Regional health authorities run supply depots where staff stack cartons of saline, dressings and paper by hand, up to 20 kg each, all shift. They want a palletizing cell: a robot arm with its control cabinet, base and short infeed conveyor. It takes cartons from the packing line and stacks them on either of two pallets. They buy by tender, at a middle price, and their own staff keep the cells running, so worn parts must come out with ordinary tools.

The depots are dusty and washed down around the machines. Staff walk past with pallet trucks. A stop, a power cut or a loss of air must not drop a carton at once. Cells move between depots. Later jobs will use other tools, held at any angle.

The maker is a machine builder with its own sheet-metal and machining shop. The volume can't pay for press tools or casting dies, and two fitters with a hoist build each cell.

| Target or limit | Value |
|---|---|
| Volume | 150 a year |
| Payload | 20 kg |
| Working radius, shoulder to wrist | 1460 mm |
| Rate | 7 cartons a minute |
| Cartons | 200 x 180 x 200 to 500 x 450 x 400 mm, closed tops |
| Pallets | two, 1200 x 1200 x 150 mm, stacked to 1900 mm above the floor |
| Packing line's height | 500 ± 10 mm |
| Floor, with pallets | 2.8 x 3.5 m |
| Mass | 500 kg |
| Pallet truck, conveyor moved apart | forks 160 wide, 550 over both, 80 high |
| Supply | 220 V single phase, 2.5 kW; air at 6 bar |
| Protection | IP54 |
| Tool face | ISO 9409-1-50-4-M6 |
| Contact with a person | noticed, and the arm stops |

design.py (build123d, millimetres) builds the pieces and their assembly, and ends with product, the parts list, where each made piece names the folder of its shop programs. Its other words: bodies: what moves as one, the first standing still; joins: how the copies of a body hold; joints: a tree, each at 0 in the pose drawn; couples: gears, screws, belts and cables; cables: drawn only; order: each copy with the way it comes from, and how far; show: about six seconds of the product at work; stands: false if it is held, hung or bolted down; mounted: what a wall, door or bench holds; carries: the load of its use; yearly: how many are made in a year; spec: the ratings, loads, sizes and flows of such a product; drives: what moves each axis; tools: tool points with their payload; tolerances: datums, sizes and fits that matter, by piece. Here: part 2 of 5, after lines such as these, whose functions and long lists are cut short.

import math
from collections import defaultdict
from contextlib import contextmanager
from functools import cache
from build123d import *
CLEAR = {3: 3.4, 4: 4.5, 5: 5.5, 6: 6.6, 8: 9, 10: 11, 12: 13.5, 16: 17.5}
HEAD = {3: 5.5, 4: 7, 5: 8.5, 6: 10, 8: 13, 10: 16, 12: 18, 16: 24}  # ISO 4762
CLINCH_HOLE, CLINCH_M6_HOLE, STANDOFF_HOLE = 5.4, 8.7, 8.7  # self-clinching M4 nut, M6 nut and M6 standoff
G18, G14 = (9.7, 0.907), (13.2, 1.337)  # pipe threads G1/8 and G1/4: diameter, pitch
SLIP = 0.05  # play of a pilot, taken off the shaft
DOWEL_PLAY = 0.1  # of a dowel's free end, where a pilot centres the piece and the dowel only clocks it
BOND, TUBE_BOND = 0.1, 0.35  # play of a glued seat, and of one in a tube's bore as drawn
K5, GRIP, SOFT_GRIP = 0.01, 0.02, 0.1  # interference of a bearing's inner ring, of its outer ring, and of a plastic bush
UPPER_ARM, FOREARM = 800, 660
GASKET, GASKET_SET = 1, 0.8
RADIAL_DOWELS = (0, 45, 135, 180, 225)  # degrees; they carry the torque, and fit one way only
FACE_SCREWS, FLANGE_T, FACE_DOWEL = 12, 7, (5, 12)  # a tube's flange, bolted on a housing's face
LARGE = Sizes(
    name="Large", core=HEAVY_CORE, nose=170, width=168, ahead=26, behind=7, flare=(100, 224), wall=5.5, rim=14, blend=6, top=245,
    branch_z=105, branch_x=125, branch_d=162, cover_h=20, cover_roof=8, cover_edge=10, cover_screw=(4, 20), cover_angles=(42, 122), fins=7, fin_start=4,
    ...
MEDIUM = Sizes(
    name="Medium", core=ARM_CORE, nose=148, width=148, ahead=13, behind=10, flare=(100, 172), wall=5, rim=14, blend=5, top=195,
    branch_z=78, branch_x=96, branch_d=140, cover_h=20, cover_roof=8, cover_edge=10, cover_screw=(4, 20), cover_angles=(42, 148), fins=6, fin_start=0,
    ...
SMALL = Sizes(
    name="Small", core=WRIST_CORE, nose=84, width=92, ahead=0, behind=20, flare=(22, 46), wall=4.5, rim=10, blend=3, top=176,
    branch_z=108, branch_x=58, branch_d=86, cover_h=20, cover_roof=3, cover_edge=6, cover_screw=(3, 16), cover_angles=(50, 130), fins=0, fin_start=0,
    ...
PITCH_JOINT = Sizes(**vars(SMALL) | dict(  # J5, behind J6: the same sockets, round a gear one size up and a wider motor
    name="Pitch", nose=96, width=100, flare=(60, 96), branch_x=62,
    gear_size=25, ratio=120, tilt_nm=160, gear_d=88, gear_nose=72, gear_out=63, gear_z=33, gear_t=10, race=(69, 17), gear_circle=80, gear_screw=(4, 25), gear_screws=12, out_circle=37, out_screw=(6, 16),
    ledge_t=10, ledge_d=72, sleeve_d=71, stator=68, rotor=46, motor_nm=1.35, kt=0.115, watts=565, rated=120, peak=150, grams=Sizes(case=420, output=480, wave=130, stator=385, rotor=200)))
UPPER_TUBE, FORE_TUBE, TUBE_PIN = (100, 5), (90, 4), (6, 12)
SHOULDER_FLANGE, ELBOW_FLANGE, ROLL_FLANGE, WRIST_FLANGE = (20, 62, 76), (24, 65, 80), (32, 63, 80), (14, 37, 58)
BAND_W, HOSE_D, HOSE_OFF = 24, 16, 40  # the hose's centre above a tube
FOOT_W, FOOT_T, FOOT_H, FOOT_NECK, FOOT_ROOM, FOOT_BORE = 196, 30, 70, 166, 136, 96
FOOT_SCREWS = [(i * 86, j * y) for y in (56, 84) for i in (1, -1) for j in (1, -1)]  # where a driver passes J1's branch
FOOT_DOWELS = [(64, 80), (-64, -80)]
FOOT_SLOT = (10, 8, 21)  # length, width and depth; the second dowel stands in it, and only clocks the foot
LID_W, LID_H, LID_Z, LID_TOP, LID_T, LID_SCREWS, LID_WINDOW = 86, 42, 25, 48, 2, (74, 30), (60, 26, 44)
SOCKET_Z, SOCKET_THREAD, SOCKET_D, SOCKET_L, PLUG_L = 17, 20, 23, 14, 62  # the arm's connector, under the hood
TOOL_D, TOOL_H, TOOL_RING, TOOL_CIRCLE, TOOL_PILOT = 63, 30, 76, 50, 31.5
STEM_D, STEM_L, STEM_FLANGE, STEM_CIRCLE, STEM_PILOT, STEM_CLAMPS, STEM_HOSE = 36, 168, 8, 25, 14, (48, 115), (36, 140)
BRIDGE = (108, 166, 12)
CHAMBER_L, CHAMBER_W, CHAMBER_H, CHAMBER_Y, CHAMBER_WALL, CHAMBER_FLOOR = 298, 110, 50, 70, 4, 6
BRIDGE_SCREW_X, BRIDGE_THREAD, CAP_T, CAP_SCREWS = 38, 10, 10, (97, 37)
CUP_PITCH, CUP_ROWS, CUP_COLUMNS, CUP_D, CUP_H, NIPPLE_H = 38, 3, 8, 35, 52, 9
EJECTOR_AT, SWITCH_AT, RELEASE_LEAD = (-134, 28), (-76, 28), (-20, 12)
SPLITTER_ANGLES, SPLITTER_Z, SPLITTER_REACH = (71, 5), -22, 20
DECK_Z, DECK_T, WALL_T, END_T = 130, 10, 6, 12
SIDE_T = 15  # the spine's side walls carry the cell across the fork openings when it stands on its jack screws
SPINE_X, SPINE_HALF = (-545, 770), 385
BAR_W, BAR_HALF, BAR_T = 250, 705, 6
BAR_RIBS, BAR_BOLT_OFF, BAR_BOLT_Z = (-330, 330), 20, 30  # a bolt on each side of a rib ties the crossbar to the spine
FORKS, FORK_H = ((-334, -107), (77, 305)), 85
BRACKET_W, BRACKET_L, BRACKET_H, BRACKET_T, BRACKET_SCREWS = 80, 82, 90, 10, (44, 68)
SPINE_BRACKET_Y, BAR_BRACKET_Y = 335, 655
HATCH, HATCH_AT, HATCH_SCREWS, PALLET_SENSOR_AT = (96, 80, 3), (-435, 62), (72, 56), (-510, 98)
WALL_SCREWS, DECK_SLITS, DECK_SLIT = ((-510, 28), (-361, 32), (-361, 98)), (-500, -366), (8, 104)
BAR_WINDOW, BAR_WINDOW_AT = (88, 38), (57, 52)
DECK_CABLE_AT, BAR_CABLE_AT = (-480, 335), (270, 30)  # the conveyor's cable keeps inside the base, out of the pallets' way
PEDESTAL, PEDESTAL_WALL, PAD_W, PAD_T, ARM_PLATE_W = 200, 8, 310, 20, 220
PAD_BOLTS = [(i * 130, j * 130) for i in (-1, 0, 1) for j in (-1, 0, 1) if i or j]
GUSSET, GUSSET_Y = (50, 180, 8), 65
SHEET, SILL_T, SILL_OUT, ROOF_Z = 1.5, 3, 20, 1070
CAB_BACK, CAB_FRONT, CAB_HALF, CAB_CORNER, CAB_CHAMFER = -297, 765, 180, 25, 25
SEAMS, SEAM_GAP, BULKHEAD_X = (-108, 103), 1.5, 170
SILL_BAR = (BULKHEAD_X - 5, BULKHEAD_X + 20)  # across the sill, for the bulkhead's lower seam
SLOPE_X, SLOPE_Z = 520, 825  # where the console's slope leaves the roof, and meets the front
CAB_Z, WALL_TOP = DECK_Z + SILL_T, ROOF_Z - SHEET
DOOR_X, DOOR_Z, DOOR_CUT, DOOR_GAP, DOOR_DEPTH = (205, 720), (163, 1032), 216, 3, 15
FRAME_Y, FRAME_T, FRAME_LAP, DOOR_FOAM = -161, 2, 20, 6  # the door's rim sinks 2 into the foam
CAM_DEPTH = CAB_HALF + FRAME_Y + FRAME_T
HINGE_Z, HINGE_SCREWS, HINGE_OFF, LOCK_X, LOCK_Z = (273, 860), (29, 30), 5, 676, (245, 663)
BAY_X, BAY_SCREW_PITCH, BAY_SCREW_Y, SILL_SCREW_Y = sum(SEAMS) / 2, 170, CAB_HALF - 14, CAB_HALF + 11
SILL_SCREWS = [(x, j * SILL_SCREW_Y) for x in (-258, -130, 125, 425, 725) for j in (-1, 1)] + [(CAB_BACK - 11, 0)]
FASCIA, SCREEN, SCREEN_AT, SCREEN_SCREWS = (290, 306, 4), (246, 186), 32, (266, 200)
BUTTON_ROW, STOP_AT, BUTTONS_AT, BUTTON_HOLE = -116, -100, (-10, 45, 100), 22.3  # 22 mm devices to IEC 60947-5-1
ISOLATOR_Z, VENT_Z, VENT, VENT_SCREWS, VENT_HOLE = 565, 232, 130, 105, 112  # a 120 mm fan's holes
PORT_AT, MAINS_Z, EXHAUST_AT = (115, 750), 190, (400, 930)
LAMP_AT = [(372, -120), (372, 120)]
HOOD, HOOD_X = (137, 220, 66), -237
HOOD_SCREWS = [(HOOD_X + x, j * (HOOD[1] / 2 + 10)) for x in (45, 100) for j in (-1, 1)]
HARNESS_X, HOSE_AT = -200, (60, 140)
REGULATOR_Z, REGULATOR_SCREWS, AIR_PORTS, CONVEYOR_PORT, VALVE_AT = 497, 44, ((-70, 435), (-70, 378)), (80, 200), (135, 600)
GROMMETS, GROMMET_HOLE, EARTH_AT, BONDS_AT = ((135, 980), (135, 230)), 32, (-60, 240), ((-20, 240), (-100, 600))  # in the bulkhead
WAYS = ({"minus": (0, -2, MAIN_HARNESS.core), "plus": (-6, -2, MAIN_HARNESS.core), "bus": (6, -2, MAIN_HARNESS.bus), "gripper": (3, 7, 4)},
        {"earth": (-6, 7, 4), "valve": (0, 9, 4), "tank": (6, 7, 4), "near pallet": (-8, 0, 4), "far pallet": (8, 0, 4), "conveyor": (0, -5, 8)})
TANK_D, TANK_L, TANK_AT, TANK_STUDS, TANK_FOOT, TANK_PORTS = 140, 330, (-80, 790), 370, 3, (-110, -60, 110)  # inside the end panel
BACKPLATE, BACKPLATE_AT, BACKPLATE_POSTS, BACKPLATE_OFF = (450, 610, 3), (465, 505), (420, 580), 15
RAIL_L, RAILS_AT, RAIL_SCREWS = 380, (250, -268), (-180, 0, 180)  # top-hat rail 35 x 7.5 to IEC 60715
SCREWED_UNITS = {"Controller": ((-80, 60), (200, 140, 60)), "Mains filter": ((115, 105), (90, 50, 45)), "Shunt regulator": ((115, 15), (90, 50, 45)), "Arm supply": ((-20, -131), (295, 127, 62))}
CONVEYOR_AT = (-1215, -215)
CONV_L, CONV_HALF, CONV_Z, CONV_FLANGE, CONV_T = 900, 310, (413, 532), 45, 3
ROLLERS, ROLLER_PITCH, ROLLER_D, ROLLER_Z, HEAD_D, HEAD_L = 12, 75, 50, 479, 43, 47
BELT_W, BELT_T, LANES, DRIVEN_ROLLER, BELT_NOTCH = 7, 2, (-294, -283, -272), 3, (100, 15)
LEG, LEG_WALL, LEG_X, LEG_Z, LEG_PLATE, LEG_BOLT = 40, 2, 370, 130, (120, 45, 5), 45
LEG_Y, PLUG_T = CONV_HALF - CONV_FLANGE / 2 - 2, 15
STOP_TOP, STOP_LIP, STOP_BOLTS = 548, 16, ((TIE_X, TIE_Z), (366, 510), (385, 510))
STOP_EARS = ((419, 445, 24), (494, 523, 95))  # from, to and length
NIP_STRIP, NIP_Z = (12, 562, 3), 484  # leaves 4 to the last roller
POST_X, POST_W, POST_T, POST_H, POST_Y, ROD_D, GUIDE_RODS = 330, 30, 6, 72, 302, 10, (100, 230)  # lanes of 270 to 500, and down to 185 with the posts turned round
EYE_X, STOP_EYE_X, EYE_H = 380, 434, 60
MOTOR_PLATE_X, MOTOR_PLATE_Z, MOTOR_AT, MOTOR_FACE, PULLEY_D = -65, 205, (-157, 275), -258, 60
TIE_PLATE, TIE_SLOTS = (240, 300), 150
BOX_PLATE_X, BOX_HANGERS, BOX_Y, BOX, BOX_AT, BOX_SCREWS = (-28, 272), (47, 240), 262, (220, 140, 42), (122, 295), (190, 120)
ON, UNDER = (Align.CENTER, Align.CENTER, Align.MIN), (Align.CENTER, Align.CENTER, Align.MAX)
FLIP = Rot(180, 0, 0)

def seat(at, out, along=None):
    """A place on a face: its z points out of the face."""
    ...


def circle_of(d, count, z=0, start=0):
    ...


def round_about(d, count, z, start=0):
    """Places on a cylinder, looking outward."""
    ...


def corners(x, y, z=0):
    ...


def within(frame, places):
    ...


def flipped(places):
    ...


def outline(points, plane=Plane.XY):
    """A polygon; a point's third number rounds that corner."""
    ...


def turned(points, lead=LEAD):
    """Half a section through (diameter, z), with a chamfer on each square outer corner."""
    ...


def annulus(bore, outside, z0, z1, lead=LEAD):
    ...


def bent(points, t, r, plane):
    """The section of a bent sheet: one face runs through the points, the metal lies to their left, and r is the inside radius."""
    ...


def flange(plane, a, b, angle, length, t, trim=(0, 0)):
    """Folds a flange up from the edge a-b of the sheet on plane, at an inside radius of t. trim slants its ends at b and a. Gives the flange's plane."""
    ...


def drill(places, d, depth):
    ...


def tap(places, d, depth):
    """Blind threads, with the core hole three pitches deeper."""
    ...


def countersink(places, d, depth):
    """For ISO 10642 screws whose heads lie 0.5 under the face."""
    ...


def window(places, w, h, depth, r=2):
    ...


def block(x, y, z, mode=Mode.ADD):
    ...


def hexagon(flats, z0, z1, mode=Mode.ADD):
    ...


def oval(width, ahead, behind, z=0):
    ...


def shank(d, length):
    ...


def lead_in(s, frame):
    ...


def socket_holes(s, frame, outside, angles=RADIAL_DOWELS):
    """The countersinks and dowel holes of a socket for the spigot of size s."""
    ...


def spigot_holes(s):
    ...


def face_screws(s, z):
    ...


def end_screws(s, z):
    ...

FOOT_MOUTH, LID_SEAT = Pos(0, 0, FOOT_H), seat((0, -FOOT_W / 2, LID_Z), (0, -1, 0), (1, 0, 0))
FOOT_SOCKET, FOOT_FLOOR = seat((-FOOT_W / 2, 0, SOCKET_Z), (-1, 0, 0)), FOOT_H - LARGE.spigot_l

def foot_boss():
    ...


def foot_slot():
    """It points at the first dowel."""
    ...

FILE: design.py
@cache
def make_foot():
    """J1's output flange stands on the floor of its socket, and is bolted to it from below."""
    with BuildPart() as foot:
        with BuildSketch():
            RectangleRounded(FOOT_W, FOOT_W, 4)
        extrude(amount=FOOT_T)
        extrude(foot_boss(), LID_TOP - FOOT_T)
        with BuildSketch(Plane.XY.offset(LID_TOP)):
            Circle(FOOT_NECK / 2)
        extrude(amount=FOOT_H - LID_TOP)
        drill([FOOT_MOUTH], LARGE.spigot, LARGE.spigot_l)
        drill([FOOT_MOUTH], FOOT_BORE, FOOT_H)
        drill([FLIP], FOOT_ROOM, FOOT_FLOOR - LARGE.end_grip)
        lead_in(LARGE, FOOT_MOUTH)
        drill(end_screws(LARGE, FOOT_FLOOR), CLEAR[LARGE.end_screw[0]], LARGE.end_grip)
        drill(circle_of(LARGE.end_circle, 1, FOOT_FLOOR), FACE_DOWEL[0] + DOWEL_PLAY, LARGE.end_grip)
        drill([Pos(x, y, FOOT_T) for x, y in FOOT_SCREWS], CLEAR[10], FOOT_T)
        drill([Pos(x, y, FOOT_T) for x, y in FOOT_SCREWS], 18, 4)
        drill([Pos(x, y, FOOT_T) for x, y in FOOT_DOWELS], 8, FOOT_T)
        extrude(foot_slot(), FOOT_SLOT[2], mode=Mode.SUBTRACT)
        window([LID_SEAT], *LID_WINDOW, 6.5)
        tap(within(LID_SEAT, corners(*LID_SCREWS)), 3, 8)
        drill([FOOT_SOCKET], SOCKET_THREAD, 12)
        drill([FOOT_SOCKET], SOCKET_THREAD - 1.5, 36)
    return foot.part


@cache
def make_arm_socket():
    """The arm's harness ends in it."""
    with BuildPart() as socket:
        revolve(turned([(0, -9), (SOCKET_THREAD, -9), (SOCKET_THREAD, 0), (SOCKET_D, 0), (SOCKET_D, SOCKET_L), (0, SOCKET_L)]))
        hexagon(27, 0, 4)
    return socket.part


@cache
def make_arm_plug():
    """With its coupling ring and cable clamp."""
    with BuildPart() as plug_:
        revolve(turned([(SOCKET_D, 5), (30, 5), (30, 25), (26, 25), (26, 48), (23, 48), (23, PLUG_L), (0, PLUG_L), (0, SOCKET_L), (SOCKET_D, SOCKET_L)]))
    return plug_.part


@cache
def make_foot_lid(t=LID_T):
    with BuildPart() as lid:
        with BuildSketch():
            RectangleRounded(LID_W - 2, LID_H, 6)
        extrude(amount=t)
        drill(corners(*LID_SCREWS, t), CLEAR[3], t)
    return lid.part


@cache
def make_lid_gasket():
    with BuildPart() as gasket:
        add(make_foot_lid(GASKET))
        window([Pos(0, 0, GASKET)], *LID_WINDOW[:2], GASKET, 6.5)
    return gasket.part


def plug(tube, heights, way=1):
    """The end of a flange that is glued and pinned into a link tube"""
    outside, inside = tube[0] - 2 * tube[1] - TUBE_BOND, tube[0] - 2 * tube[1] - 14
    return [(outside, way * heights[0]), (outside, way * heights[2]), (inside, way * heights[2])]


def tube_pins(tube, z):
    return round_about(tube[0], 2, z, 90)


def tube_flange(s, tube, heights, skirt):
    floor, bore = s.pocket_h - s.spigot_l, plug(tube, heights)[-1][0]
    inside = [(bore, floor + (s.pocket - bore) / 2), (s.pocket, floor)] if bore < s.pocket else [(bore, heights[0] - 4), (s.pocket, heights[0] - 4)]
    with BuildPart() as part:
        revolve(turned([(s.pocket, -s.spigot_l), (s.spigot - SLIP, -s.spigot_l), (s.spigot - SLIP, 0), *skirt, *plug(tube, heights), *inside]))
        drill(tube_pins(tube, heights[1]), TUBE_PIN[0], TUBE_PIN[1] + 2)
    return part.part


def bolted_flange(s, heights, cone):
    """Its spigot centres it, and screws draw its rim onto the housing's face."""
    with BuildPart() as part:
        add(tube_flange(s, UPPER_TUBE, heights, [(s.branch_d, 0), (s.branch_d, FLANGE_T), (cone, FLANGE_T), (UPPER_TUBE[0] + 4, heights[0])]))
        countersink(face_screws(s, FLANGE_T), s.face_screw[0], FLANGE_T)
        drill(circle_of(s.face_circle, 1, FLANGE_T), FACE_DOWEL[0] + DOWEL_PLAY, FLANGE_T)
    return part.part


@cache
def make_shoulder_flange():
    return bolted_flange(LARGE, SHOULDER_FLANGE, 130)


@cache
def make_elbow_flange():
    return bolted_flange(MEDIUM, ELBOW_FLANGE, 112)


@cache
def make_wrist_flange():
    with BuildPart() as part:
        add(tube_flange(PITCH_JOINT, FORE_TUBE, WRIST_FLANGE, [(FORE_TUBE[0] + 3, 0), (FORE_TUBE[0] + 3, WRIST_FLANGE[0])]))
        spigot_holes(PITCH_JOINT)
    return part.part


ROLL_SEAT = -MEDIUM.spigot_l - MEDIUM.end_grip


@cache
def make_roll_flange():
    """The forearm's socket on J4, whose floor is bolted to the output flange."""
    s, end = MEDIUM, plug(FORE_TUBE, ROLL_FLANGE, -1)
    with BuildPart() as part:
        revolve(turned([(s.spigot, 0), (s.branch_d, 0), (s.branch_d, -s.spigot_l), (s.branch_d - 12, -s.spigot_l - 6), (FORE_TUBE[0] + 6, -ROLL_FLANGE[0]), *end, (end[-1][0], -s.spigot_l), (s.spigot, -s.spigot_l)]))
        drill(end_screws(s, -s.spigot_l), CLEAR[s.end_screw[0]], s.end_grip)
        drill(end_screws(s, ROLL_SEAT), HEAD[s.end_screw[0]] + 1, ROLL_FLANGE[0] + ROLL_SEAT)
        drill(circle_of(s.end_circle, 1, -s.spigot_l), FACE_DOWEL[0] + DOWEL_PLAY, FACE_DOWEL[1] / 2 + 1)
        drill(tube_pins(FORE_TUBE, -ROLL_FLANGE[1]), TUBE_PIN[0], TUBE_PIN[1] + 2)
    return part.part


def link_tube(tube, span, first, last):
    """It ends short of both shoulders, as the gluing jig sets the link's length. The pins' holes are reamed through tube and plug once the glue has cured, and are listed with each piece"""
    with BuildPart() as part:
        revolve(annulus(tube[0] - 2 * tube[1], tube[0], first[0] + TUBE_BOND, span - last[0] - TUBE_BOND, 0))
        drill(tube_pins(tube, first[1]) + tube_pins(tube, span - last[1]), TUBE_PIN[0], tube[1] + 1)
    return part.part


UPPER_SPAN, FORE_SPAN = UPPER_ARM - LARGE.branch_x - MEDIUM.branch_x, FOREARM - MEDIUM.branch_z - PITCH_JOINT.branch_x


@cache
def make_upper_arm_tube():
    return link_tube(UPPER_TUBE, UPPER_SPAN, SHOULDER_FLANGE, ELBOW_FLANGE)


@cache
def make_forearm_tube():
    return link_tube(FORE_TUBE, FORE_SPAN, ROLL_FLANGE, WRIST_FLANGE)


def tool_screws(z):
    return circle_of(TOOL_CIRCLE, 4, z, 45)


@cache
def make_tool_flange():
    """ISO 9409-1-50-4-M6: four M6, a 6 mm dowel and a 31.5 H7 recess."""
    s = SMALL
    with BuildPart() as part:
        revolve(turned([(s.spigot, 0), (TOOL_RING, 0), (TOOL_RING, -s.spigot_l), (TOOL_D + 4, -s.spigot_l - 5), (TOOL_D, -s.spigot_l - 5), (TOOL_D, -TOOL_H), (TOOL_PILOT, -TOOL_H), (TOOL_PILOT, 6 - TOOL_H),
                        (STEM_PILOT, 6 - TOOL_H), (STEM_PILOT, -s.spigot_l - 1), (s.spigot, -s.spigot_l - 1)]))
        socket_holes(s, Pos(), TOOL_RING, RADIAL_DOWELS[:1])
        tap(flipped(tool_screws(-TOOL_H)), 6, 10)
        drill(flipped(circle_of(TOOL_CIRCLE, 1, -TOOL_H)), 6, 8)
    return part.part


@cache
def make_hose_band(tube):
    """A stainless band with a lug for the hose holder."""
    r = tube[0] / 2
    with BuildPart() as band:
        revolve(annulus(tube[0], tube[0] + 1.6, -BAND_W / 2, BAND_W / 2, 0))
        block((r + 0.4, r + 14), (-7, 7), (-BAND_W / 2, BAND_W / 2))
        drill([seat((r + 14, 0, 0), (1, 0, 0))], 6, 10)
    return band.part


@cache
def make_hose_holder():
    """A ring for the hose on an M6 stud, which points to -z."""
    with BuildPart() as holder:
        revolve(turned([(0, HOSE_OFF - 24), (13, HOSE_OFF - 24), (13, 0), (6, 0), *shank(6, 8)], 0))
        with Locations(Pos(0, 0, HOSE_OFF - 14) * Rot(0, 90, 0)):
            Cylinder(HOSE_D / 2 + 6, 14)
            Hole(HOSE_D / 2 + 1)
    return holder.part


# ---------------------------------------------------------------- gripper
@cache
def make_stem():
    with BuildPart() as stem:
        revolve(turned([(0, 5), (TOOL_PILOT - SLIP, 5), (TOOL_PILOT - SLIP, 0), (TOOL_D, 0), (TOOL_D, -STEM_FLANGE), (STEM_D, -STEM_FLANGE), (STEM_D, -STEM_L), (STEM_PILOT - SLIP, -STEM_L), (STEM_PILOT - SLIP, -STEM_L - 5), (0, -STEM_L - 5)]))
        drill(tool_screws(0), CLEAR[6], STEM_FLANGE)
        drill(circle_of(TOOL_CIRCLE, 1), 6 + DOWEL_PLAY, STEM_FLANGE)
        tap(flipped(circle_of(STEM_CIRCLE, 4, -STEM_L, 45)), 5, 14)
    return stem.part


@cache
def make_stem_clamp():
    """A double clamp for the stem and the hose beside it."""
    with BuildPart() as clamp:
        revolve(turned([(0, -13), (STEM_D + 12, -13), (STEM_D + 12, -2), (STEM_D + 9, -2), (STEM_D + 9, 2), (STEM_D + 12, 2), (STEM_D + 12, 13), (0, 13)], 1))
        with Locations((STEM_HOSE[0], 0)):
            Cylinder(HOSE_D / 2 + 5, 26)
            Hole(HOSE_D / 2 + 1)
        Hole(STEM_D / 2)
    return clamp.part


@cache
def make_tube_splitter():
    """Takes the 8 mm tube out of the hose from above, and gives a 6 mm tube to each ejector."""
    outlets = [Rot(0, 0, angle) * seat((SPLITTER_REACH, 0, SPLITTER_Z), (1, 0, 0)) for angle in SPLITTER_ANGLES]
    with BuildPart() as splitter:
        revolve(annulus(0, HOSE_D + 2, SPLITTER_Z - 8, 13))
        with Locations(*outlets):
            Cylinder(5.5, SPLITTER_REACH, align=UNDER)
        drill([Pos(0, 0, 13)], 8, 17 - SPLITTER_Z)
        drill(outlets, 6, SPLITTER_REACH)
    return splitter.part


@cache
def make_bridge_plate():
    with BuildPart() as plate:
        with BuildSketch():
            RectangleRounded(*BRIDGE[:2], 6)
        extrude(amount=BRIDGE[2])
        Hole(STEM_PILOT / 2)
        drill(circle_of(STEM_CIRCLE, 4, BRIDGE[2], 45), CLEAR[5], BRIDGE[2])
        drill(corners(2 * BRIDGE_SCREW_X, 2 * CHAMBER_Y, BRIDGE[2]), CLEAR[6], BRIDGE[2])
    return plate.part


def cup_places():
    return [Pos((i - (CUP_COLUMNS - 1) / 2) * CUP_PITCH, (j - (CUP_ROWS - 1) / 2) * CUP_PITCH, -CHAMBER_H) * FLIP for i in range(CUP_COLUMNS) for j in range(CUP_ROWS)]


def chamber_ends():
    return [seat((side * CHAMBER_L / 2, 0, -CHAMBER_H / 2), (side, 0, 0), (0, side, 0)) for side in (1, -1)]


def chamber_section():
    """Outline and void of the extrusion as (y, z, radius): a groove in each side, a boss in each corner and a rib under the top."""
    y, inner, low, boss = CHAMBER_W / 2, CHAMBER_W / 2 - CHAMBER_WALL - 1, CHAMBER_FLOOR - CHAMBER_H, 12
    outer = [(y, -CHAMBER_H, 2), (y, -24, 0.5), (y - 2, -23, 0.5), (y - 2, -17, 0.5), (y, -16, 0.5), (y, 0, 2)]
    void = [(y - boss + 2, low, 1), (y - boss + 2, boss - CHAMBER_H, 2), (inner, boss - CHAMBER_H, 1), (inner, -boss, 1), (y - boss, -boss, 2), (y - boss, -CHAMBER_WALL - 1, 1), (7, -CHAMBER_WALL - 1, 2), (7, -18, 2)]
    return [[*half, *[(-a, b, r) for a, b, r in half[::-1]]] for half in (outer, void)]


@cache
def make_vacuum_chamber():
    outer, void = chamber_section()
    with BuildPart() as chamber:
        extrude(outline(outer, Plane.YZ), CHAMBER_L / 2, both=True)
        extrude(outline(void, Plane.YZ), CHAMBER_L / 2, both=True, mode=Mode.SUBTRACT)
        drill(cup_places(), G18[0], CHAMBER_FLOOR)
        drill([Pos(*EJECTOR_AT)], G14[0], CHAMBER_WALL + 1)
        drill([Pos(*SWITCH_AT)], G18[0], CHAMBER_WALL + 1)
        tap([Pos(side * BRIDGE_SCREW_X, 0) for side in (1, -1)], 6, BRIDGE_THREAD)
        tap([end * at for end in chamber_ends() for at in corners(*CAP_SCREWS)], 4, 12)
    return chamber.part


@cache
def make_chamber_cap():
    with BuildPart() as cap:
        with BuildSketch():
            RectangleRounded(CHAMBER_W + 2, CHAMBER_H + 2, 3)
        extrude(amount=CAP_T)
        countersink(corners(*CAP_SCREWS, CAP_T), 4, CAP_T)
    return cap.part


@cache
def make_cap_gasket():
    with BuildPart() as gasket:
        with BuildSketch():
            RectangleRounded(CHAMBER_W, CHAMBER_H, 2)
        extrude(amount=GASKET)
        drill(corners(*CAP_SCREWS, GASKET), CLEAR[4], GASKET)
    return gasket.part


@cache
def make_cup_nipple():
    """G1/8, with a check valve that shuts a cup which finds no carton."""
    with BuildPart() as nipple:
        revolve(turned([(0, -6), (G18[0], -6), (G18[0], 0), (8, 0), (8, NIPPLE_H + 7), (0, NIPPLE_H + 7)], 0))
        hexagon(14, 0, NIPPLE_H)
        Hole(2)
    return nipple.part


@cache
def make_cup():
    """Two and a half folds."""
    folds = [(19, NIPPLE_H + 11), (CUP_D, 25), (22, 31), (CUP_D, 37), (22, 43), (CUP_D, CUP_H - 1)]
    with BuildPart() as cup:
        revolve(turned([(8, NIPPLE_H), (19, NIPPLE_H), *folds, (CUP_D, CUP_H), (CUP_D - 3, CUP_H), *[(d - 6, z) for d, z in folds[-2:0:-1]], (13, NIPPLE_H + 11), (8, NIPPLE_H + 9)], 0))
    return cup.part


@cache
def make_ejector():
    """G1/4 on the vacuum side, a 6 mm push fitting on top and a silencer at the side. Its non-return valve keeps the vacuum when the air fails; a valve that rests shut lets the carton go"""
    with BuildPart() as ejector:
        revolve(turned([(0, -6), (G14[0], -6), (G14[0], 0), (15, 0), (15, 20), (0, 20)], 0))
        hexagon(17, 0, 5)
        with Locations(seat((0, 0, 12), (1, 0, 0))):
            Cylinder(6, 30, align=ON)
        block((-5, 5), (-25, 0), (6, 18))
        Hole(2.5)
    return ejector.part


@cache
def make_vacuum_switch():
    with BuildPart() as switch:
        revolve(turned([(0, -5), (G18[0], -5), (G18[0], 0), (12, 0), (12, 18), (0, 18)]))
        hexagon(14, 0, 5)
    return switch.part


# ---------------------------------------------------------------- base and pedestal
WALL_H, BAR_WALL_H, WEB_L = DECK_Z - DECK_T, DECK_Z - BAR_T, 2 * (SPINE_HALF - SIDE_T)
BAR_X = SPINE_X[0] - BAR_W
POST_L = ROOF_Z - DECK_Z - 3 * PAD_T
ACROSS, ALONG = Plane.YZ.location, Plane.XZ.location  # upright plates: their z points to +x, and to -y


def bay_screws(y, z):
    return [Pos(BAY_X + side * BAY_SCREW_PITCH / 2, j * y, z) for j in (-1, 1) for side in (-1, 1)]


def sill_screws(z):
    return [Pos(x, y, z) for x, y in SILL_SCREWS] + bay_screws(SILL_SCREW_Y, z)


def bracket_screws(y, z):
    return [Pos(j * y + side * BRACKET_SCREWS[0] / 2, BRACKET_SCREWS[1], z) for j in (-1, 1) for side in (-1, 1)]


def bar_bolts(z):
    return [Pos(y + side * BAR_BOLT_OFF, BAR_BOLT_Z, z) for y in BAR_RIBS for side in (-1, 1)]


def tie_screws(z, count=2):
    """The crossbar has two more, for a conveyor that stands further along."""
    return [Pos(BAR_X + 22, CONVEYOR_AT[1] + (k - 0.5) * TIE_SLOTS, z) for k in range(count)]


def deck_grommets(z):
    """For the pallet sensors' leads and the conveyor's cable"""
    return [Pos(HARNESS_X, 0, z), Pos(*DECK_CABLE_AT, z)]


@cache
def make_deck():
    with BuildPart() as deck:
        block(SPINE_X, (-SPINE_HALF, SPINE_HALF), (0, DECK_T))
        drill(sill_screws(DECK_T), 5, DECK_T)
        drill(deck_grommets(DECK_T), GROMMET_HOLE, DECK_T)
        window([Pos(x, 0, DECK_T) for x in DECK_SLITS], *DECK_SLIT, DECK_T, DECK_SLIT[0] / 2)
    return deck.part


@cache
def make_spine_wall():
    notches = [p for x0, x1 in FORKS for p in ((x0, 0), (x0, FORK_H, 3), (x1, FORK_H, 3), (x1, 0))]
    with BuildPart() as wall:
        extrude(outline([(SPINE_X[0], 0), *notches, (SPINE_X[1], 0), (SPINE_X[1], WALL_H), (SPINE_X[0], WALL_H)]), SIDE_T)
        window([Pos(*HATCH_AT, SIDE_T)], HATCH_SCREWS[0] - 20, HATCH_SCREWS[1], SIDE_T, 5)
        drill(within(Pos(*HATCH_AT, SIDE_T), corners(*HATCH_SCREWS)) + [Pos(*at, SIDE_T) for at in WALL_SCREWS], 6, SIDE_T)
        drill([Pos(*PALLET_SENSOR_AT, SIDE_T)], 18.5, SIDE_T)
    return wall.part


@cache
def make_spine_web():
    """Lines a fork opening"""
    with BuildPart() as web:
        block((-WEB_L / 2, WEB_L / 2), (0, WALL_H), (0, WALL_T))
        drill([Pos(0, (FORK_H + WALL_H) / 2, WALL_T)], 20, WALL_T)
    return web.part


@cache
def make_spine_head():
    """The crossbar is bolted to it, and the conveyor's cable passes under its arch"""
    with BuildPart() as head:
        block((-WEB_L / 2, WEB_L / 2), (0, WALL_H), (0, END_T))
        drill(bar_bolts(END_T), 12, END_T)
        window([Pos(BAR_CABLE_AT[0], 0, END_T)], GROMMET_HOLE + 10, GROMMET_HOLE + 10 + 2 * BAR_CABLE_AT[1], END_T, GROMMET_HOLE / 2 + 5)
    return head.part


@cache
def make_spine_tail():
    with BuildPart() as tail:
        block((-WEB_L / 2, WEB_L / 2), (0, WALL_H), (0, END_T))
        drill(bracket_screws(SPINE_BRACKET_Y, END_T), 10, END_T)
    return tail.part


@cache
def make_crossbar_top():
    with BuildPart() as top:
        block((BAR_X, SPINE_X[0]), (-BAR_HALF, BAR_HALF), (0, BAR_T))
        drill(tie_screws(BAR_T, 4), 6, BAR_T)
    return top.part


@cache
def make_crossbar_inner_wall():
    with BuildPart() as wall:
        block((-BAR_HALF, BAR_HALF), (0, BAR_WALL_H), (0, BAR_T))
        drill(bar_bolts(BAR_T), CLEAR[12], BAR_T)
        drill([Pos(*BAR_CABLE_AT, BAR_T)], GROMMET_HOLE, BAR_T)
    return wall.part


@cache
def make_crossbar_outer_wall():
    with BuildPart() as wall:
        block((-BAR_HALF, BAR_HALF), (0, BAR_WALL_H), (0, BAR_T))
        drill(bracket_screws(BAR_BRACKET_Y, BAR_T), CLEAR[10], BAR_T)
        drill([Pos(*BAR_CABLE_AT, BAR_T)], GROMMET_HOLE, BAR_T)
    return wall.part


@cache
def make_crossbar_end():
    """Two more of it stand inside the crossbar as ribs"""
    with BuildPart() as end:
        block((BAR_T, BAR_W - BAR_T), (0, BAR_WALL_H), (0, BAR_T))
        window([Pos(*BAR_WINDOW_AT, BAR_T)], *BAR_WINDOW, BAR_T, 4)
    return end.part


@cache
def make_base_hatch():
    with BuildPart() as hatch:
        with BuildSketch():
            RectangleRounded(*HATCH[:2], 4)
        extrude(amount=HATCH[2])
        drill(corners(*HATCH_SCREWS, HATCH[2]), CLEAR[6], HATCH[2])
    return hatch.part


JACK_X, ANCHOR_X = 38, 65


@cache
def make_floor_bracket():
    with BuildPart() as bracket:
        extrude(bent([(0, BRACKET_H), (0, 0), (BRACKET_L, 0)], BRACKET_T, 1.6 * BRACKET_T, Plane.XZ), BRACKET_W / 2, both=True)
        drill([seat((BRACKET_T, side * BRACKET_SCREWS[0] / 2, BRACKET_SCREWS[1]), (1, 0, 0)) for side in (-1, 1)], CLEAR[10], BRACKET_T)
        drill([Pos(JACK_X, 0, BRACKET_T)], 10, BRACKET_T)
        drill([Pos(ANCHOR_X, 0, BRACKET_T)], 14, BRACKET_T)
    return bracket.part


def pad(hole):
    with BuildPart() as plate:
        with BuildSketch():
            RectangleRounded(PAD_W, PAD_W, 15)
        extrude(amount=PAD_T)
        drill([Pos(x, y, PAD_T) for x, y in PAD_BOLTS], hole, PAD_T)
        window([Pos(0, 0, PAD_T)], PEDESTAL - 50, PEDESTAL - 50, PAD_T, 20)
    return plate.part


@cache
def make_pedestal_pad():
    return pad(16)


@cache
def make_pedestal_foot():
    return pad(CLEAR[16])


@cache
def make_pedestal_tube():
    with BuildPart() as tube:
        with BuildSketch():
            RectangleRounded(PEDESTAL, PEDESTAL, 2 * PEDESTAL_WALL)
            RectangleRounded(PEDESTAL - 2 * PEDESTAL_WALL, PEDESTAL - 2 * PEDESTAL_WALL, PEDESTAL_WALL, mode=Mode.SUBTRACT)
        extrude(amount=POST_L)
    return tube.part


@cache
def make_pedestal_gusset():
    w, h, t = GUSSET
    with BuildPart() as gusset:
        extrude(outline([(10, 0), (w, 0), (w, 15), (12, h), (0, h), (0, 10)]), t / 2, both=True)
    return gusset.part


@cache
def make_arm_plate():
    with BuildPart() as plate:
        with BuildSketch():
            RectangleRounded(ARM_PLATE_W, ARM_PLATE_W, 10)
        extrude(amount=PAD_T)
        drill([Pos(x, y, PAD_T) for x, y in FOOT_SCREWS], 10, PAD_T)
        drill([Pos(x, y, PAD_T) for x, y in FOOT_DOWELS], 8, 12)
    return plate.part

# ---------------------------------------------------------------- cabinet, in the cell's frame
SLOPE_L = (CAB_FRONT - SLOPE_X) * math.sqrt(2)
SETBACK = 2 * SHEET * math.tan(math.pi / 8)  # of a bend of 45 degrees
CONSOLE = seat(((CAB_FRONT + SLOPE_X) / 2, 0, (ROOF_Z + SLOPE_Z) / 2), (1, 0, 1), (0, 1, 0))
FRONT, BACK = seat((CAB_FRONT, 0, 0), (1, 0, 0), (0, 1, 0)), seat((CAB_BACK, 0, 0), (-1, 0, 0), (0, 1, 0))
DOOR_SIDE, FAR_SIDE = seat((0, -CAB_HALF, 0), (0, -1, 0), (1, 0, 0)), seat((0, CAB_HALF - SHEET, 0), (0, -1, 0), (1, 0, 0))
BULKHEAD = seat((BULKHEAD_X + SHEET, 0, 0), (1, 0, 0), (0, 1, 0))
TANK = seat((CAB_BACK + SHEET, *TANK_AT), (1, 0, 0), (0, 1, 0))
MAINS_INLET = seat((CAB_FRONT - CAB_CHAMFER / 2, CAB_CHAMFER / 2 - CAB_HALF, MAINS_Z), (1, -1, 0))
INLET_HOLE = 16.3
MOUNT = seat((BACKPLATE_AT[0], CAB_HALF - BACKPLATE_OFF - BACKPLATE[2], BACKPLATE_AT[1]), (0, -1, 0), (1, 0, 0))


def on_back(y, z):
    return BACK * Pos(y, -z)


def side_outline():
    front, cut = CAB_FRONT - CAB_CHAMFER - 1.2, SLOPE_X + ROOF_Z - CAB_CHAMFER * math.sqrt(2) - 1.7
    return [(SEAMS[1] + SEAM_GAP / 2, CAB_Z), (front, CAB_Z), (front, cut - front), (cut - WALL_TOP, WALL_TOP), (SEAMS[1] + SEAM_GAP / 2, WALL_TOP)]


def door_outline(inset, r=None):
    (x0, x1), (z0, z1) = (DOOR_X[0] + inset, DOOR_X[1] - inset), (DOOR_Z[0] + inset, DOOR_Z[1] - inset)
    cut = DOOR_CUT - inset * (2 - math.sqrt(2))
    return [(*p, r) if r else p for p in [(x0, z0), (x1, z0), (x1, z1 - cut), (x1 - cut, z1), (x0, z1)]]


def hinge_screws(side):
    return [DOOR_SIDE * Pos(DOOR_X[0] + DOOR_GAP / 2 + side * HINGE_SCREWS[0] / 2, z + j * HINGE_SCREWS[1] / 2) for z in HINGE_Z for j in (-1, 1)]


def regulator_screws():
    return [on_back(side * REGULATOR_SCREWS, REGULATOR_Z) for side in (-1, 1)]


def valve_screws():
    return [BULKHEAD * Pos(VALVE_AT[0] + side * 18, VALVE_AT[1]) for side in (-1, 1)]


def buttons():
    return [CONSOLE * Pos(x, BUTTON_ROW) for x in (STOP_AT, *BUTTONS_AT)]


def screen_screws():
    return within(CONSOLE * Pos(0, SCREEN_AT), corners(*SCREEN_SCREWS))


@cache
def make_sill():
    def rim(out):
        back, front, y, cut = CAB_BACK - out, CAB_FRONT + min(out, SPINE_X[1] - CAB_FRONT), CAB_HALF + out, CAB_CHAMFER + out / 4
        return [(back, -y, CAB_CORNER + out), (front - cut, -y, 4), (front, cut - y, 4), (front, y - cut, 4), (front - cut, y, 4), (back, y, CAB_CORNER + out)]

    with BuildPart() as sill:
        extrude(outline(rim(SILL_OUT)), SILL_T)
        extrude(outline(rim(-SILL_OUT)), SILL_T, mode=Mode.SUBTRACT)
        block(SILL_BAR, (-CAB_HALF, CAB_HALF), (0, SILL_T))
        drill(sill_screws(SILL_T), CLEAR[5], SILL_T)
    return sill.part


@cache
def make_door_panel():
    with BuildPart() as panel:
        extrude(outline(side_outline(), Plane(DOOR_SIDE)), -SHEET)
        extrude(outline(door_outline(0, 2), Plane(DOOR_SIDE)), -SHEET, mode=Mode.SUBTRACT)
        drill(hinge_screws(-1), CLINCH_HOLE, SHEET)
    return panel.part


@cache
def make_far_panel():
    with BuildPart() as panel:
        extrude(outline(side_outline(), Plane(FAR_SIDE)), -SHEET)
        drill(within(FAR_SIDE * Pos(*BACKPLATE_AT), corners(*BACKPLATE_POSTS)), STANDOFF_HOLE, SHEET)
        drill([FAR_SIDE * Pos(*EXHAUST_AT)], VENT_HOLE, SHEET)  # the air's way out
        drill(within(FAR_SIDE * Pos(*EXHAUST_AT), corners(VENT_SCREWS, VENT_SCREWS)), CLINCH_HOLE, SHEET)
    return panel.part


@cache
def make_front_panel():
    """The operator's end and the console, with a chamfer folded along both sides."""
    half, top, wing = CAB_HALF - CAB_CHAMFER - SETBACK, SLOPE_Z - SETBACK, CAB_CHAMFER * math.sqrt(2) - SETBACK
    face, slope_l, mitre = Plane((CAB_FRONT, 0, 0), x_dir=(0, -1, 0), z_dir=(-1, 0, 0)), SLOPE_L - SETBACK, 9.8
    with BuildPart() as panel:
        extrude(outline([(-half, CAB_Z), (half, CAB_Z), (half, top), (-half, top)], face), SHEET)
        flange(face, (half, CAB_Z), (half, top), 45, wing, SHEET, (mitre, 0))
        flange(face, (-half, top), (-half, CAB_Z), 45, wing, SHEET, (0, mitre))
        slope = flange(face, (half, top), (-half, top), 45, slope_l, SHEET)
        flange(slope, (2 * half, 0), (2 * half, slope_l - 1), 45, wing, SHEET, (CAB_CHAMFER - 1, mitre))
        flange(slope, (0, slope_l - 1), (0, 0), 45, wing, SHEET, (mitre, CAB_CHAMFER - 1))
        window([CONSOLE * Pos(0, SCREEN_AT)], SCREEN[0] + 1, SCREEN[1] + 1, SHEET)
        drill(screen_screws(), CLEAR[4], SHEET)
        drill([*buttons(), FRONT * Pos(0, ISOLATOR_Z), FRONT * Pos(*PORT_AT)], BUTTON_HOLE, SHEET)
        drill([FRONT * Pos(0, VENT_Z)], VENT_HOLE, SHEET)
        drill(within(FRONT * Pos(0, VENT_Z), corners(VENT_SCREWS, VENT_SCREWS)), CLEAR[4], SHEET)
        drill([MAINS_INLET * Pos(0, 0, 0.5)], INLET_HOLE, SHEET + 1)
    return panel.part


@cache
def make_end_panel():
    x = SEAMS[0] - SEAM_GAP / 2
    with BuildPart() as panel:
        extrude(bent([(x, CAB_HALF), (CAB_BACK, CAB_HALF), (CAB_BACK, -CAB_HALF), (x, -CAB_HALF)], SHEET, CAB_CORNER - SHEET, Plane.XY.offset(CAB_Z)), WALL_TOP - CAB_Z)
        drill(regulator_screws(), CLINCH_HOLE, SHEET)
        drill([on_back(*at) for at in AIR_PORTS], INLET_HOLE, SHEET)
        drill([on_back(*CONVEYOR_PORT)], 20.3, SHEET)
    return panel.part


@cache
def make_roof():
    front, y = SLOPE_X - 1.2, CAB_HALF - CAB_CHAMFER - 1
    cut = front - (CAB_HALF - y) * math.sqrt(2)
    with BuildPart() as roof:
        extrude(outline([(CAB_BACK, -CAB_HALF, CAB_CORNER), (cut, -CAB_HALF), (front, -y), (front, y), (cut, CAB_HALF), (CAB_BACK, CAB_HALF, CAB_CORNER)]), -SHEET)
        window([Pos()], ARM_PLATE_W + 3, ARM_PLATE_W + 3, SHEET, 11)
        drill([Pos(HARNESS_X, 0)], GROMMET_HOLE, SHEET)
        drill([Pos(*at) for at in LAMP_AT], BUTTON_HOLE, SHEET)
        drill([Pos(*HOSE_AT)], 20.3, SHEET)
        drill([Pos(*at) for at in HOOD_SCREWS], CLINCH_HOLE, SHEET)
        drill(bay_screws(BAY_SCREW_Y, 0), CLEAR[4], SHEET)
    return roof.part


@cache
def make_bulkhead():
    """Welded all round, it seals the electrics from the pedestal's bay, which is open round the arm plate"""
    with BuildPart() as wall:
        block((BULKHEAD_X, BULKHEAD_X + SHEET), (SHEET - CAB_HALF, CAB_HALF - SHEET), (CAB_Z, WALL_TOP))
        drill([BULKHEAD * Pos(*at) for at in GROMMETS], GROMMET_HOLE, SHEET)
        drill(valve_screws(), CLEAR[4], SHEET)
        drill([BULKHEAD * Pos(*EARTH_AT)], 6, SHEET)
    return wall.part


def pan(face, flat, t, depth):
    """A sheet with a rim folded up on every side."""
    extrude(outline(flat, face), t)
    for a, b in zip(flat, [*flat[1:], flat[0]]):
        a, b = Vector(*a), Vector(*b)
        relief = (b - a).normalized() * t
        flange(face, tuple(a + relief), tuple(b - relief), 90, depth - 2 * t, t)


@cache
def make_door_frame():
    """Carries the gasket. Its rim is seam-welded to the door panel all round the opening; its corners are welded shut, and drawn open"""
    face = Plane(DOOR_SIDE).offset(-CAM_DEPTH)
    with BuildPart() as frame:
        pan(face, door_outline(-2), FRAME_T, CAM_DEPTH - SHEET)
        extrude(outline(door_outline(FRAME_LAP, 8), face), FRAME_T, mode=Mode.SUBTRACT)
    return frame.part


@cache
def make_door_gasket():
    face = Plane(DOOR_SIDE).offset(-CAB_HALF - FRAME_Y)
    with BuildPart() as gasket:
        extrude(outline(door_outline(-2, 3), face), DOOR_FOAM)
        extrude(outline(door_outline(10, 3), face), DOOR_FOAM, mode=Mode.SUBTRACT)
    return gasket.part


@cache
def make_door():
    """A pan with a rim folded in on all five sides. Its corners are welded shut for the gasket, and drawn open"""
    face = Plane((0, -CAB_HALF, 0), x_dir=(-1, 0, 0), z_dir=(0, 1, 0))
    with BuildPart() as door:
        pan(face, [(-x, z) for x, z in door_outline(DOOR_GAP + 2 * SHEET)][::-1], SHEET, DOOR_DEPTH)
        drill(hinge_screws(1), CLINCH_HOLE, SHEET)
        drill([DOOR_SIDE * Pos(LOCK_X, z) for z in LOCK_Z], BUTTON_HOLE, SHEET)
    return door.part


@cache
def make_bay_cover():
    """Covers the pedestal's bay; the same piece serves both sides."""
    section = [(28 - CAB_HALF, WALL_TOP), (-CAB_HALF, WALL_TOP), (-CAB_HALF, CAB_Z + SHEET), (-CAB_HALF - SILL_OUT, CAB_Z + SHEET)]
    with BuildPart() as cover:
        extrude(bent(section, SHEET, SHEET, Plane.YZ), (SEAMS[1] - SEAMS[0] - SEAM_GAP) / 2, both=True)
        drill([Pos(side * BAY_SCREW_PITCH / 2, -BAY_SCREW_Y, WALL_TOP) for side in (-1, 1)], CLINCH_HOLE, SHEET)
        drill([Pos(side * BAY_SCREW_PITCH / 2, -SILL_SCREW_Y, CAB_Z + SHEET) for side in (-1, 1)], CLEAR[5], SHEET)
    return cover.part


@cache
def make_cable_hood():
    length, width, height = HOOD
    y, x0 = width / 2, HOOD_X + 2 * SHEET
    with BuildPart() as hood:
        extrude(bent([(y + 18, SHEET), (y, SHEET), (y, height), (-y, height), (-y, SHEET), (-y - 18, SHEET)], SHEET, SHEET, Plane.YZ.offset(x0)), length - 2 * SHEET)
        flange(Plane((x0, 0, height), x_dir=(0, 1, 0), z_dir=(0, 0, -1)), (3 * SHEET - y, 0), (y - 3 * SHEET, 0), 90, height - 2 * SHEET - 0.5, SHEET)
        drill([Pos(x, y, SHEET) for x, y in HOOD_SCREWS], CLEAR[4], SHEET)
    return hood.part


@cache
def make_fascia():
    with BuildPart() as fascia:
        with BuildSketch():
            RectangleRounded(*FASCIA[:2], 14)
        extrude(amount=FASCIA[2])
        window([Pos(0, SCREEN_AT, FASCIA[2])], SCREEN[0] + 1, SCREEN[1] + 1, FASCIA[2])
        drill(within(Pos(0, SCREEN_AT, FASCIA[2]), corners(*SCREEN_SCREWS)), CLEAR[4], FASCIA[2])
        drill([Pos(x, BUTTON_ROW, FASCIA[2]) for x in (STOP_AT, *BUTTONS_AT)], BUTTON_HOLE, FASCIA[2])
    return fascia.part


@cache
def make_screen_gasket():
    with BuildPart() as gasket:
        with BuildSketch():
            RectangleRounded(SCREEN_SCREWS[0] + 14, SCREEN_SCREWS[1] + 14, 3)
        extrude(amount=GASKET)
        window([Pos(0, 0, GASKET)], SCREEN[0] + 1, SCREEN[1] + 1, GASKET)
        drill(corners(*SCREEN_SCREWS, GASKET), CLEAR[4], GASKET)
    return gasket.part


def unit_screws(size):
    return corners(size[0] + 14, size[1] - 16)


@cache
def make_backplate():
    w, h, t = BACKPLATE
    with BuildPart() as plate:
        with BuildSketch():
            RectangleRounded(w, h, 5)
        extrude(amount=-t)
        drill(corners(*BACKPLATE_POSTS), CLEAR[6], t)
        drill([Pos(u, v) for u in RAIL_SCREWS for v in RAILS_AT] + [Pos(*at) * hole for at, size in SCREWED_UNITS.values() for hole in unit_screws(size)], 4, t)
    return plate.part


# ---------------------------------------------------------------- bought parts of the cabinet
@cache
def make_mounting_rail():
    with BuildPart() as rail:
        extrude(bent([(-17.5, 6.5), (-13.5, 6.5), (-13.5, 0), (13.5, 0), (13.5, 6.5), (17.5, 6.5)], 1, 0.4, Plane.YZ), RAIL_L / 2, both=True)
        drill([Pos(u, 0, 1) for u in RAIL_SCREWS], CLEAR[4], 1)
    return rail.part


@cache
def make_rail_unit(size):
    """A device for the top-hat rail, with a shoulder of terminals above and below."""
    w, h, depth = size
    half = [(17.5, 7.5), (17.5, 6.5), (17, 6.5), (17, 5), (18.5, 3), (h / 2, 3), (h / 2, 0.7 * depth), (0.3 * h, 0.7 * depth), (0.3 * h, depth)]
    with BuildPart() as unit:
        extrude(outline([*half, *[(-y, z) for y, z in half[::-1]]], Plane.YZ), w / 2, both=True)
    return unit.part


@cache
def make_screwed_unit(size):
    """A device in a ribbed metal case with two ears."""
    w, h, depth = size
    with BuildPart() as unit:
        Box(w, h, depth, align=ON)
        Box(w + 26, h, 2, align=ON)
        with Locations(*[(0, k * h / 8, depth) for k in range(-3, 4)]):
            Box(w - 30, h / 20, 2, align=UNDER, mode=Mode.SUBTRACT)
        drill(within(Pos(0, 0, 2), unit_screws(size)), CLEAR[4], 2)
    return unit.part


@cache
def make_touchscreen():
    with BuildPart() as screen:
        Box(SCREEN_SCREWS[0] + 14, SCREEN_SCREWS[1] + 14, 10, align=UNDER)
        Box(*SCREEN, 40, align=UNDER)
        with BuildSketch():
            RectangleRounded(*SCREEN, 2)
        extrude(amount=GASKET_SET + SHEET + FASCIA[2])
        drill(corners(*SCREEN_SCREWS), 4, 9)
    return screen.part


@cache
def make_panel_device(head, thread=22, length=18, bore=0):
    """Anything that passes through a panel on its thread; head gives (diameter, z) above the panel."""
    with BuildPart() as device:
        revolve(turned([(bore, -length), (thread, -length), (thread, 0), *head, (bore, head[-1][1])]))
    return device.part


STOP_HEAD, BUTTON_HEAD, PORT_HEAD = ((29, 0), (29, 9), (20, 9), (20, 16), (40, 18), (40, 24), (28, 29)), ((29, 0), (29, 6), (23, 6), (23, 9)), ((29, 0), (29, 5), (25, 5), (25, 14))
LAMP_HEAD, LOCK_HEAD, INLET_HEAD, SENSOR_HEAD = ((44, 0), (44, 18)), ((28, 0), (28, 2), (23, 5)), ((21, 0), (21, 3), (17, 3), (17, 9)), ((23, 0), (23, 3), (18, 3), (18, 5))
FLUSH_HEAD = ((23, 0), (23, 2))  # lower than the hatch beside it, which takes the pallet's knock


@cache
def make_contact_block():
    """Screws onto a 22 mm device from behind."""
    with BuildPart() as contacts:
        Box(30, 38, 45, align=UNDER)
        drill([Pos()], 22, 18)
    return contacts.part


@cache
def make_isolator_handle():
    with BuildPart() as handle:
        add(make_panel_device(((30, 0), (30, 2))))
        with BuildSketch():
            RectangleRounded(64, 64, 6)
        extrude(amount=8)
        Cylinder(25, 16, align=ON)
        extrude(outline([(16, -25), (34, -12, 3), (34, 12, 3), (16, 25)], Plane.ZY), 7, both=True)
    return handle.part


@cache
def make_lamp_dome():
    with BuildPart() as dome:
        Cylinder(20, 30, align=ON)
        fillet(dome.edges().sort_by(Axis.Z)[-1], 16)
    return dome.part


@cache
def make_vent_grille():
    with BuildPart() as grille:
        with BuildSketch():
            RectangleRounded(VENT, VENT, 5)
        extrude(amount=6)
        with Locations(*[(0, k * 9.5, 0) for k in range(-5, 6)]):
            Box(VENT_SCREWS - 12, 4.5, 6, align=ON, mode=Mode.SUBTRACT)
        drill(corners(VENT_SCREWS, VENT_SCREWS, 6), CLEAR[4], 6)
    return grille.part


@cache
def make_fan():
    with BuildPart() as fan:
        with BuildSketch():
            RectangleRounded(120, 120, 7)
            Circle(57, mode=Mode.SUBTRACT)
            Circle(22)
            with PolarLocations(38, 4, 45):
                Rectangle(42, 6)
        extrude(amount=-38)
        drill(corners(VENT_SCREWS, VENT_SCREWS), 4, 12)
    return fan.part


@cache
def make_hinge_leaf(side):
    """Of a 50 x 50 screw-on hinge, about its pin along y: the frame's leaf (-1) has the outer knuckles and the pin."""
    with BuildPart() as leaf:
        block(sorted((side * 5.2, side * 25)), (-25, 25), (-HINGE_OFF, -1))
        for y0, y1 in ((-25, -10), (10, 25)) if side < 0 else ((-9.9, 9.9),):
            block(sorted((side * 2.5, side * 6)), (y0, y1), (-HINGE_OFF + 0.2, -1))
            with Locations(seat((0, y0, 0), (0, 1, 0))):
                Cylinder(4.8, y1 - y0, align=ON)
        with Locations(Rot(90, 0, 0)):
            Cylinder(2, 50) if side < 0 else Cylinder(2.05, 50, mode=Mode.SUBTRACT)
        drill([Pos(side * HINGE_SCREWS[0] / 2, j * HINGE_SCREWS[1] / 2, -1) for j in (-1, 1)], CLEAR[4], HINGE_OFF)
    return leaf.part


@cache
def make_lock_spindle():
    with BuildPart() as spindle:
        revolve(turned([(0, 7), (16, 7), (16, 5.05), (13, 5.05), (13, -CAM_DEPTH), (0, -CAM_DEPTH)], 0.3))
        block((-4, 4), (-4, 4), (-CAM_DEPTH - 4, -CAM_DEPTH))
        block((-1.5, 1.5), (-4.5, 4.5), (2, 7), Mode.SUBTRACT)
        drill([Pos(0, 0, -CAM_DEPTH - 4) * FLIP], 4, 10)
    return spindle.part


@cache
def make_lock_cam():
    """Its bevel rides up on the frame, and draws the door onto the gasket."""
    with BuildPart() as cam:
        extrude(oval(18, 28, 0), -4)
        chamfer(cam.edges().group_by(Axis.Z)[-1], 4, 2, reference=cam.faces().sort_by(Axis.Z)[-1])
        block((-4.05, 4.05), (-4.05, 4.05), (-4, 0), Mode.SUBTRACT)
    return cam.part


@cache
def make_filter_regulator():
    with BuildPart() as unit:
        with BuildSketch():
            RectangleRounded(2 * REGULATOR_SCREWS + 16, 30, 4)
        extrude(amount=2)
        block((-26, 26), (-32, 34), (0, 58))
        with Locations(Pos(0, 0, 32) * Rot(90, 0, 0)):
            add(revolve(turned([(0, 32), (42, 32), (42, 108), (28, 122), (10, 122), (10, 130), (0, 130)], 0), mode=Mode.PRIVATE))
        with Locations(Pos(0, 0, 32) * Rot(0, 90, 0)):
            Cylinder(8, 76)
            Hole(4)
        drill([seat((0, 34, 32), (0, 1, 0))], 24, 9)
        drill([Pos(side * REGULATOR_SCREWS, 0, 2) for side in (-1, 1)], CLEAR[4], 2)
    return unit.part


@cache
def make_regulator_knob():
    with BuildPart() as knob:
        revolve(turned([(0, -8), (24 + SOFT_GRIP, -8), (24 + SOFT_GRIP, 0), (44, 0), (44, 10), (34, 10), (32, 60), (0, 60)], 2))
    return knob.part


@cache
def make_elbow_fitting(thread, d):
    """Passes through a panel, and turns its hose toward +x."""
    with BuildPart() as fitting:
        add(make_panel_device(((thread + 5, 0), (thread + 5, 5), (d + 6, 5), (d + 6, 18 + d / 2 + 4)), thread, 10))
        with Locations(seat((0, 0, 18), (1, 0, 0))):
            Cylinder(d / 2 + 2.5, 26, align=ON)
        drill([seat((26, 0, 18), (1, 0, 0))], min(d, thread - 5) + 0.5, 26)
        drill([Pos(0, 0, -10) * FLIP], min(d, thread - 5), 30)
    return fitting.part


@cache
def make_solenoid_valve():
    with BuildPart() as valve:
        block((-25, 25), (-35, 35), (-28, 0))
        block((-12, 12), (-85, -35), (-26, -2))
        drill([Pos(side * 18, 0) for side in (-1, 1)], 4, 10)
    return valve.part


@cache
def make_grommet(t):
    with BuildPart() as grommet:
        revolve(turned([(26, 2), (38, 2), (38, 0), (GROMMET_HOLE, 0), (GROMMET_HOLE, -t), (36, -t), (36, -t - 2), (26, -t - 2)], 0.4))
    return grommet.part


@cache
def make_sealing_grommet(k):
    """Its membrane is pierced for each cable, and closes round it."""
    with BuildPart() as grommet:
        add(make_grommet(SHEET))
        Cylinder(14, SHEET, align=UNDER)
        for y, z, d in WAYS[k].values():
            drill([Pos(y, z)], d, SHEET)
    return grommet.part


def tank_studs(z=0):
    return [Pos(0, side * TANK_STUDS / 2, z) for side in (-1, 1)]


def tank_port(k, reach=0):
    """The inlet with its non-return valve, the outlet and the pressure switch."""
    return seat((TANK_D / 2 + (12, 12, 35)[k] + reach, TANK_PORTS[k], TANK_FOOT + TANK_D / 2), (1, 0, 0))


@cache
def make_air_tank():
    with BuildPart() as tank:
        with Locations(Pos(0, 0, TANK_FOOT + TANK_D / 2) * Rot(90, 0, 0)):
            Cylinder(TANK_D / 2, TANK_L)
        fillet(tank.edges().filter_by(GeomType.CIRCLE), 35)
        Box(30, TANK_STUDS + 24, TANK_FOOT, align=ON)
        Box(20, TANK_L - 80, TANK_FOOT + 4, align=ON)
        for k, d in enumerate((16, 16, 22)):
            with Locations(tank_port(k)):
                Cylinder(d / 2, 40, align=UNDER)
        drill(tank_studs(TANK_FOOT), CLEAR[6], TANK_FOOT)
        drill(flipped(tank_studs()), 8, 1.2)
    return tank.part


# ---------------------------------------------------------------- conveyor, about its own centre
WEB_Y = CONV_HALF - CONV_T
LEG_L = CONV_Z[0] - LEG_PLATE[2] - LEG_Z
ROLLER_X = [(k - (ROLLERS - 1) / 2) * ROLLER_PITCH for k in range(ROLLERS)]
POST_SCREW_Y, EYE_SCREW_Y, HANGER_X = POST_Y - 24, POST_Y - 22, -BOX_HANGERS[0]
MOTOR_BOLTS = [(MOTOR_FACE + y, MOTOR_AT[1] + z) for y in (28, 68) for z in (-35, 35)]
MOTOR_HANGERS = [(HANGER_X, -LEG_Y), (-HANGER_X, -LEG_Y), (HANGER_X, LEG_Y)]
MOTOR_LEAD = (BOX_Y + 16, MOTOR_AT[1] + 54)
BELT_X = (ROLLER_X[DRIVEN_ROLLER] + MOTOR_AT[0]) / 2


def frame_nuts():
    """The clinch nuts of a side frame, inside its channel."""
    both = lambda *xs: [side * x for x in xs for side in (-1, 1)]
    low = [Pos(x, -LEG_Y, CONV_Z[0] + CONV_T) for x in both(LEG_X - LEG_BOLT, LEG_X + LEG_BOLT, *BOX_HANGERS)]
    return low + [Pos(x, -y, CONV_Z[1] - CONV_T) * FLIP for y, xs in ((POST_SCREW_Y, both(POST_X)), (EYE_SCREW_Y, both(EYE_X, STOP_EYE_X))) for x in xs]


def stop_nuts():
    return [seat((x, side * (WEB_Y - CONV_T), z), (0, -side, 0)) for side in (-1, 1) for x, z in STOP_BOLTS]


@cache
def make_side_frame():
    """A channel; its holes are the same from both ends, so that one piece serves both sides."""
    (z0, z1), y, both = CONV_Z, -CONV_HALF, lambda xs: [side * x for x in xs for side in (-1, 1)]
    on_web = lambda x, z: seat((x, y, z), (0, -1, 0))
    with BuildPart() as frame:
        extrude(bent([(y + CONV_FLANGE, z1), (y, z1), (y, z0), (y + CONV_FLANGE, z0)], CONV_T, CONV_T, Plane.YZ), CONV_L / 2, both=True)
        drill([on_web(x, ROLLER_Z) for x in ROLLER_X], CLEAR[8], CONV_T)
        drill([on_web(side * x, z) for x, z in STOP_BOLTS for side in (-1, 1)], CLEAR[6], CONV_T)
        drill(frame_nuts(), CLINCH_M6_HOLE, CONV_T)
        window([Pos(x, y + CONV_FLANGE, z0 + CONV_T) for x in both([BELT_X])], BELT_NOTCH[0], 2 * BELT_NOTCH[1], CONV_T, 4)
    return frame.part


STOP_X, STOP_HALF = CONV_L / 2 + 3, WEB_Y - 2 * CONV_T


@cache
def make_end_stop():
    """On each side one ear lies under the last roller's axle, and one reaches over it."""
    face, edge, top = Plane((STOP_X + CONV_T, 0, 0), x_dir=(0, -1, 0), z_dir=(-1, 0, 0)), STOP_HALF, STOP_TOP - 2 * CONV_T
    with BuildPart() as stop:
        extrude(outline([(-edge, CONV_Z[0], 3), (edge, CONV_Z[0], 3), (edge, top), (-edge, top)], face), CONV_T)
        flange(Plane((STOP_X, 0, 0), x_dir=(0, 1, 0), z_dir=(1, 0, 0)), (edge, top), (-edge, top), 90, STOP_LIP, CONV_T)
        for low, high, length in STOP_EARS:
            flange(face, (edge, low), (edge, high), 90, length, CONV_T)
            flange(face, (-edge, high), (-edge, low), 90, length, CONV_T)
        drill(stop_nuts(), CLINCH_M6_HOLE, CONV_T)
    return stop.part


@cache
def make_nip_strip():
    """Fills the gap between the last roller and the end stop"""
    with BuildPart() as strip:
        block((-NIP_STRIP[0], 0), (-NIP_STRIP[1], 0), (-NIP_STRIP[2], 0))
    return strip.part


def guard_screws():
    return [Pos(side * EYE_X, -EYE_SCREW_Y, CONV_Z[1] + SHEET) for side in (-1, 1)]
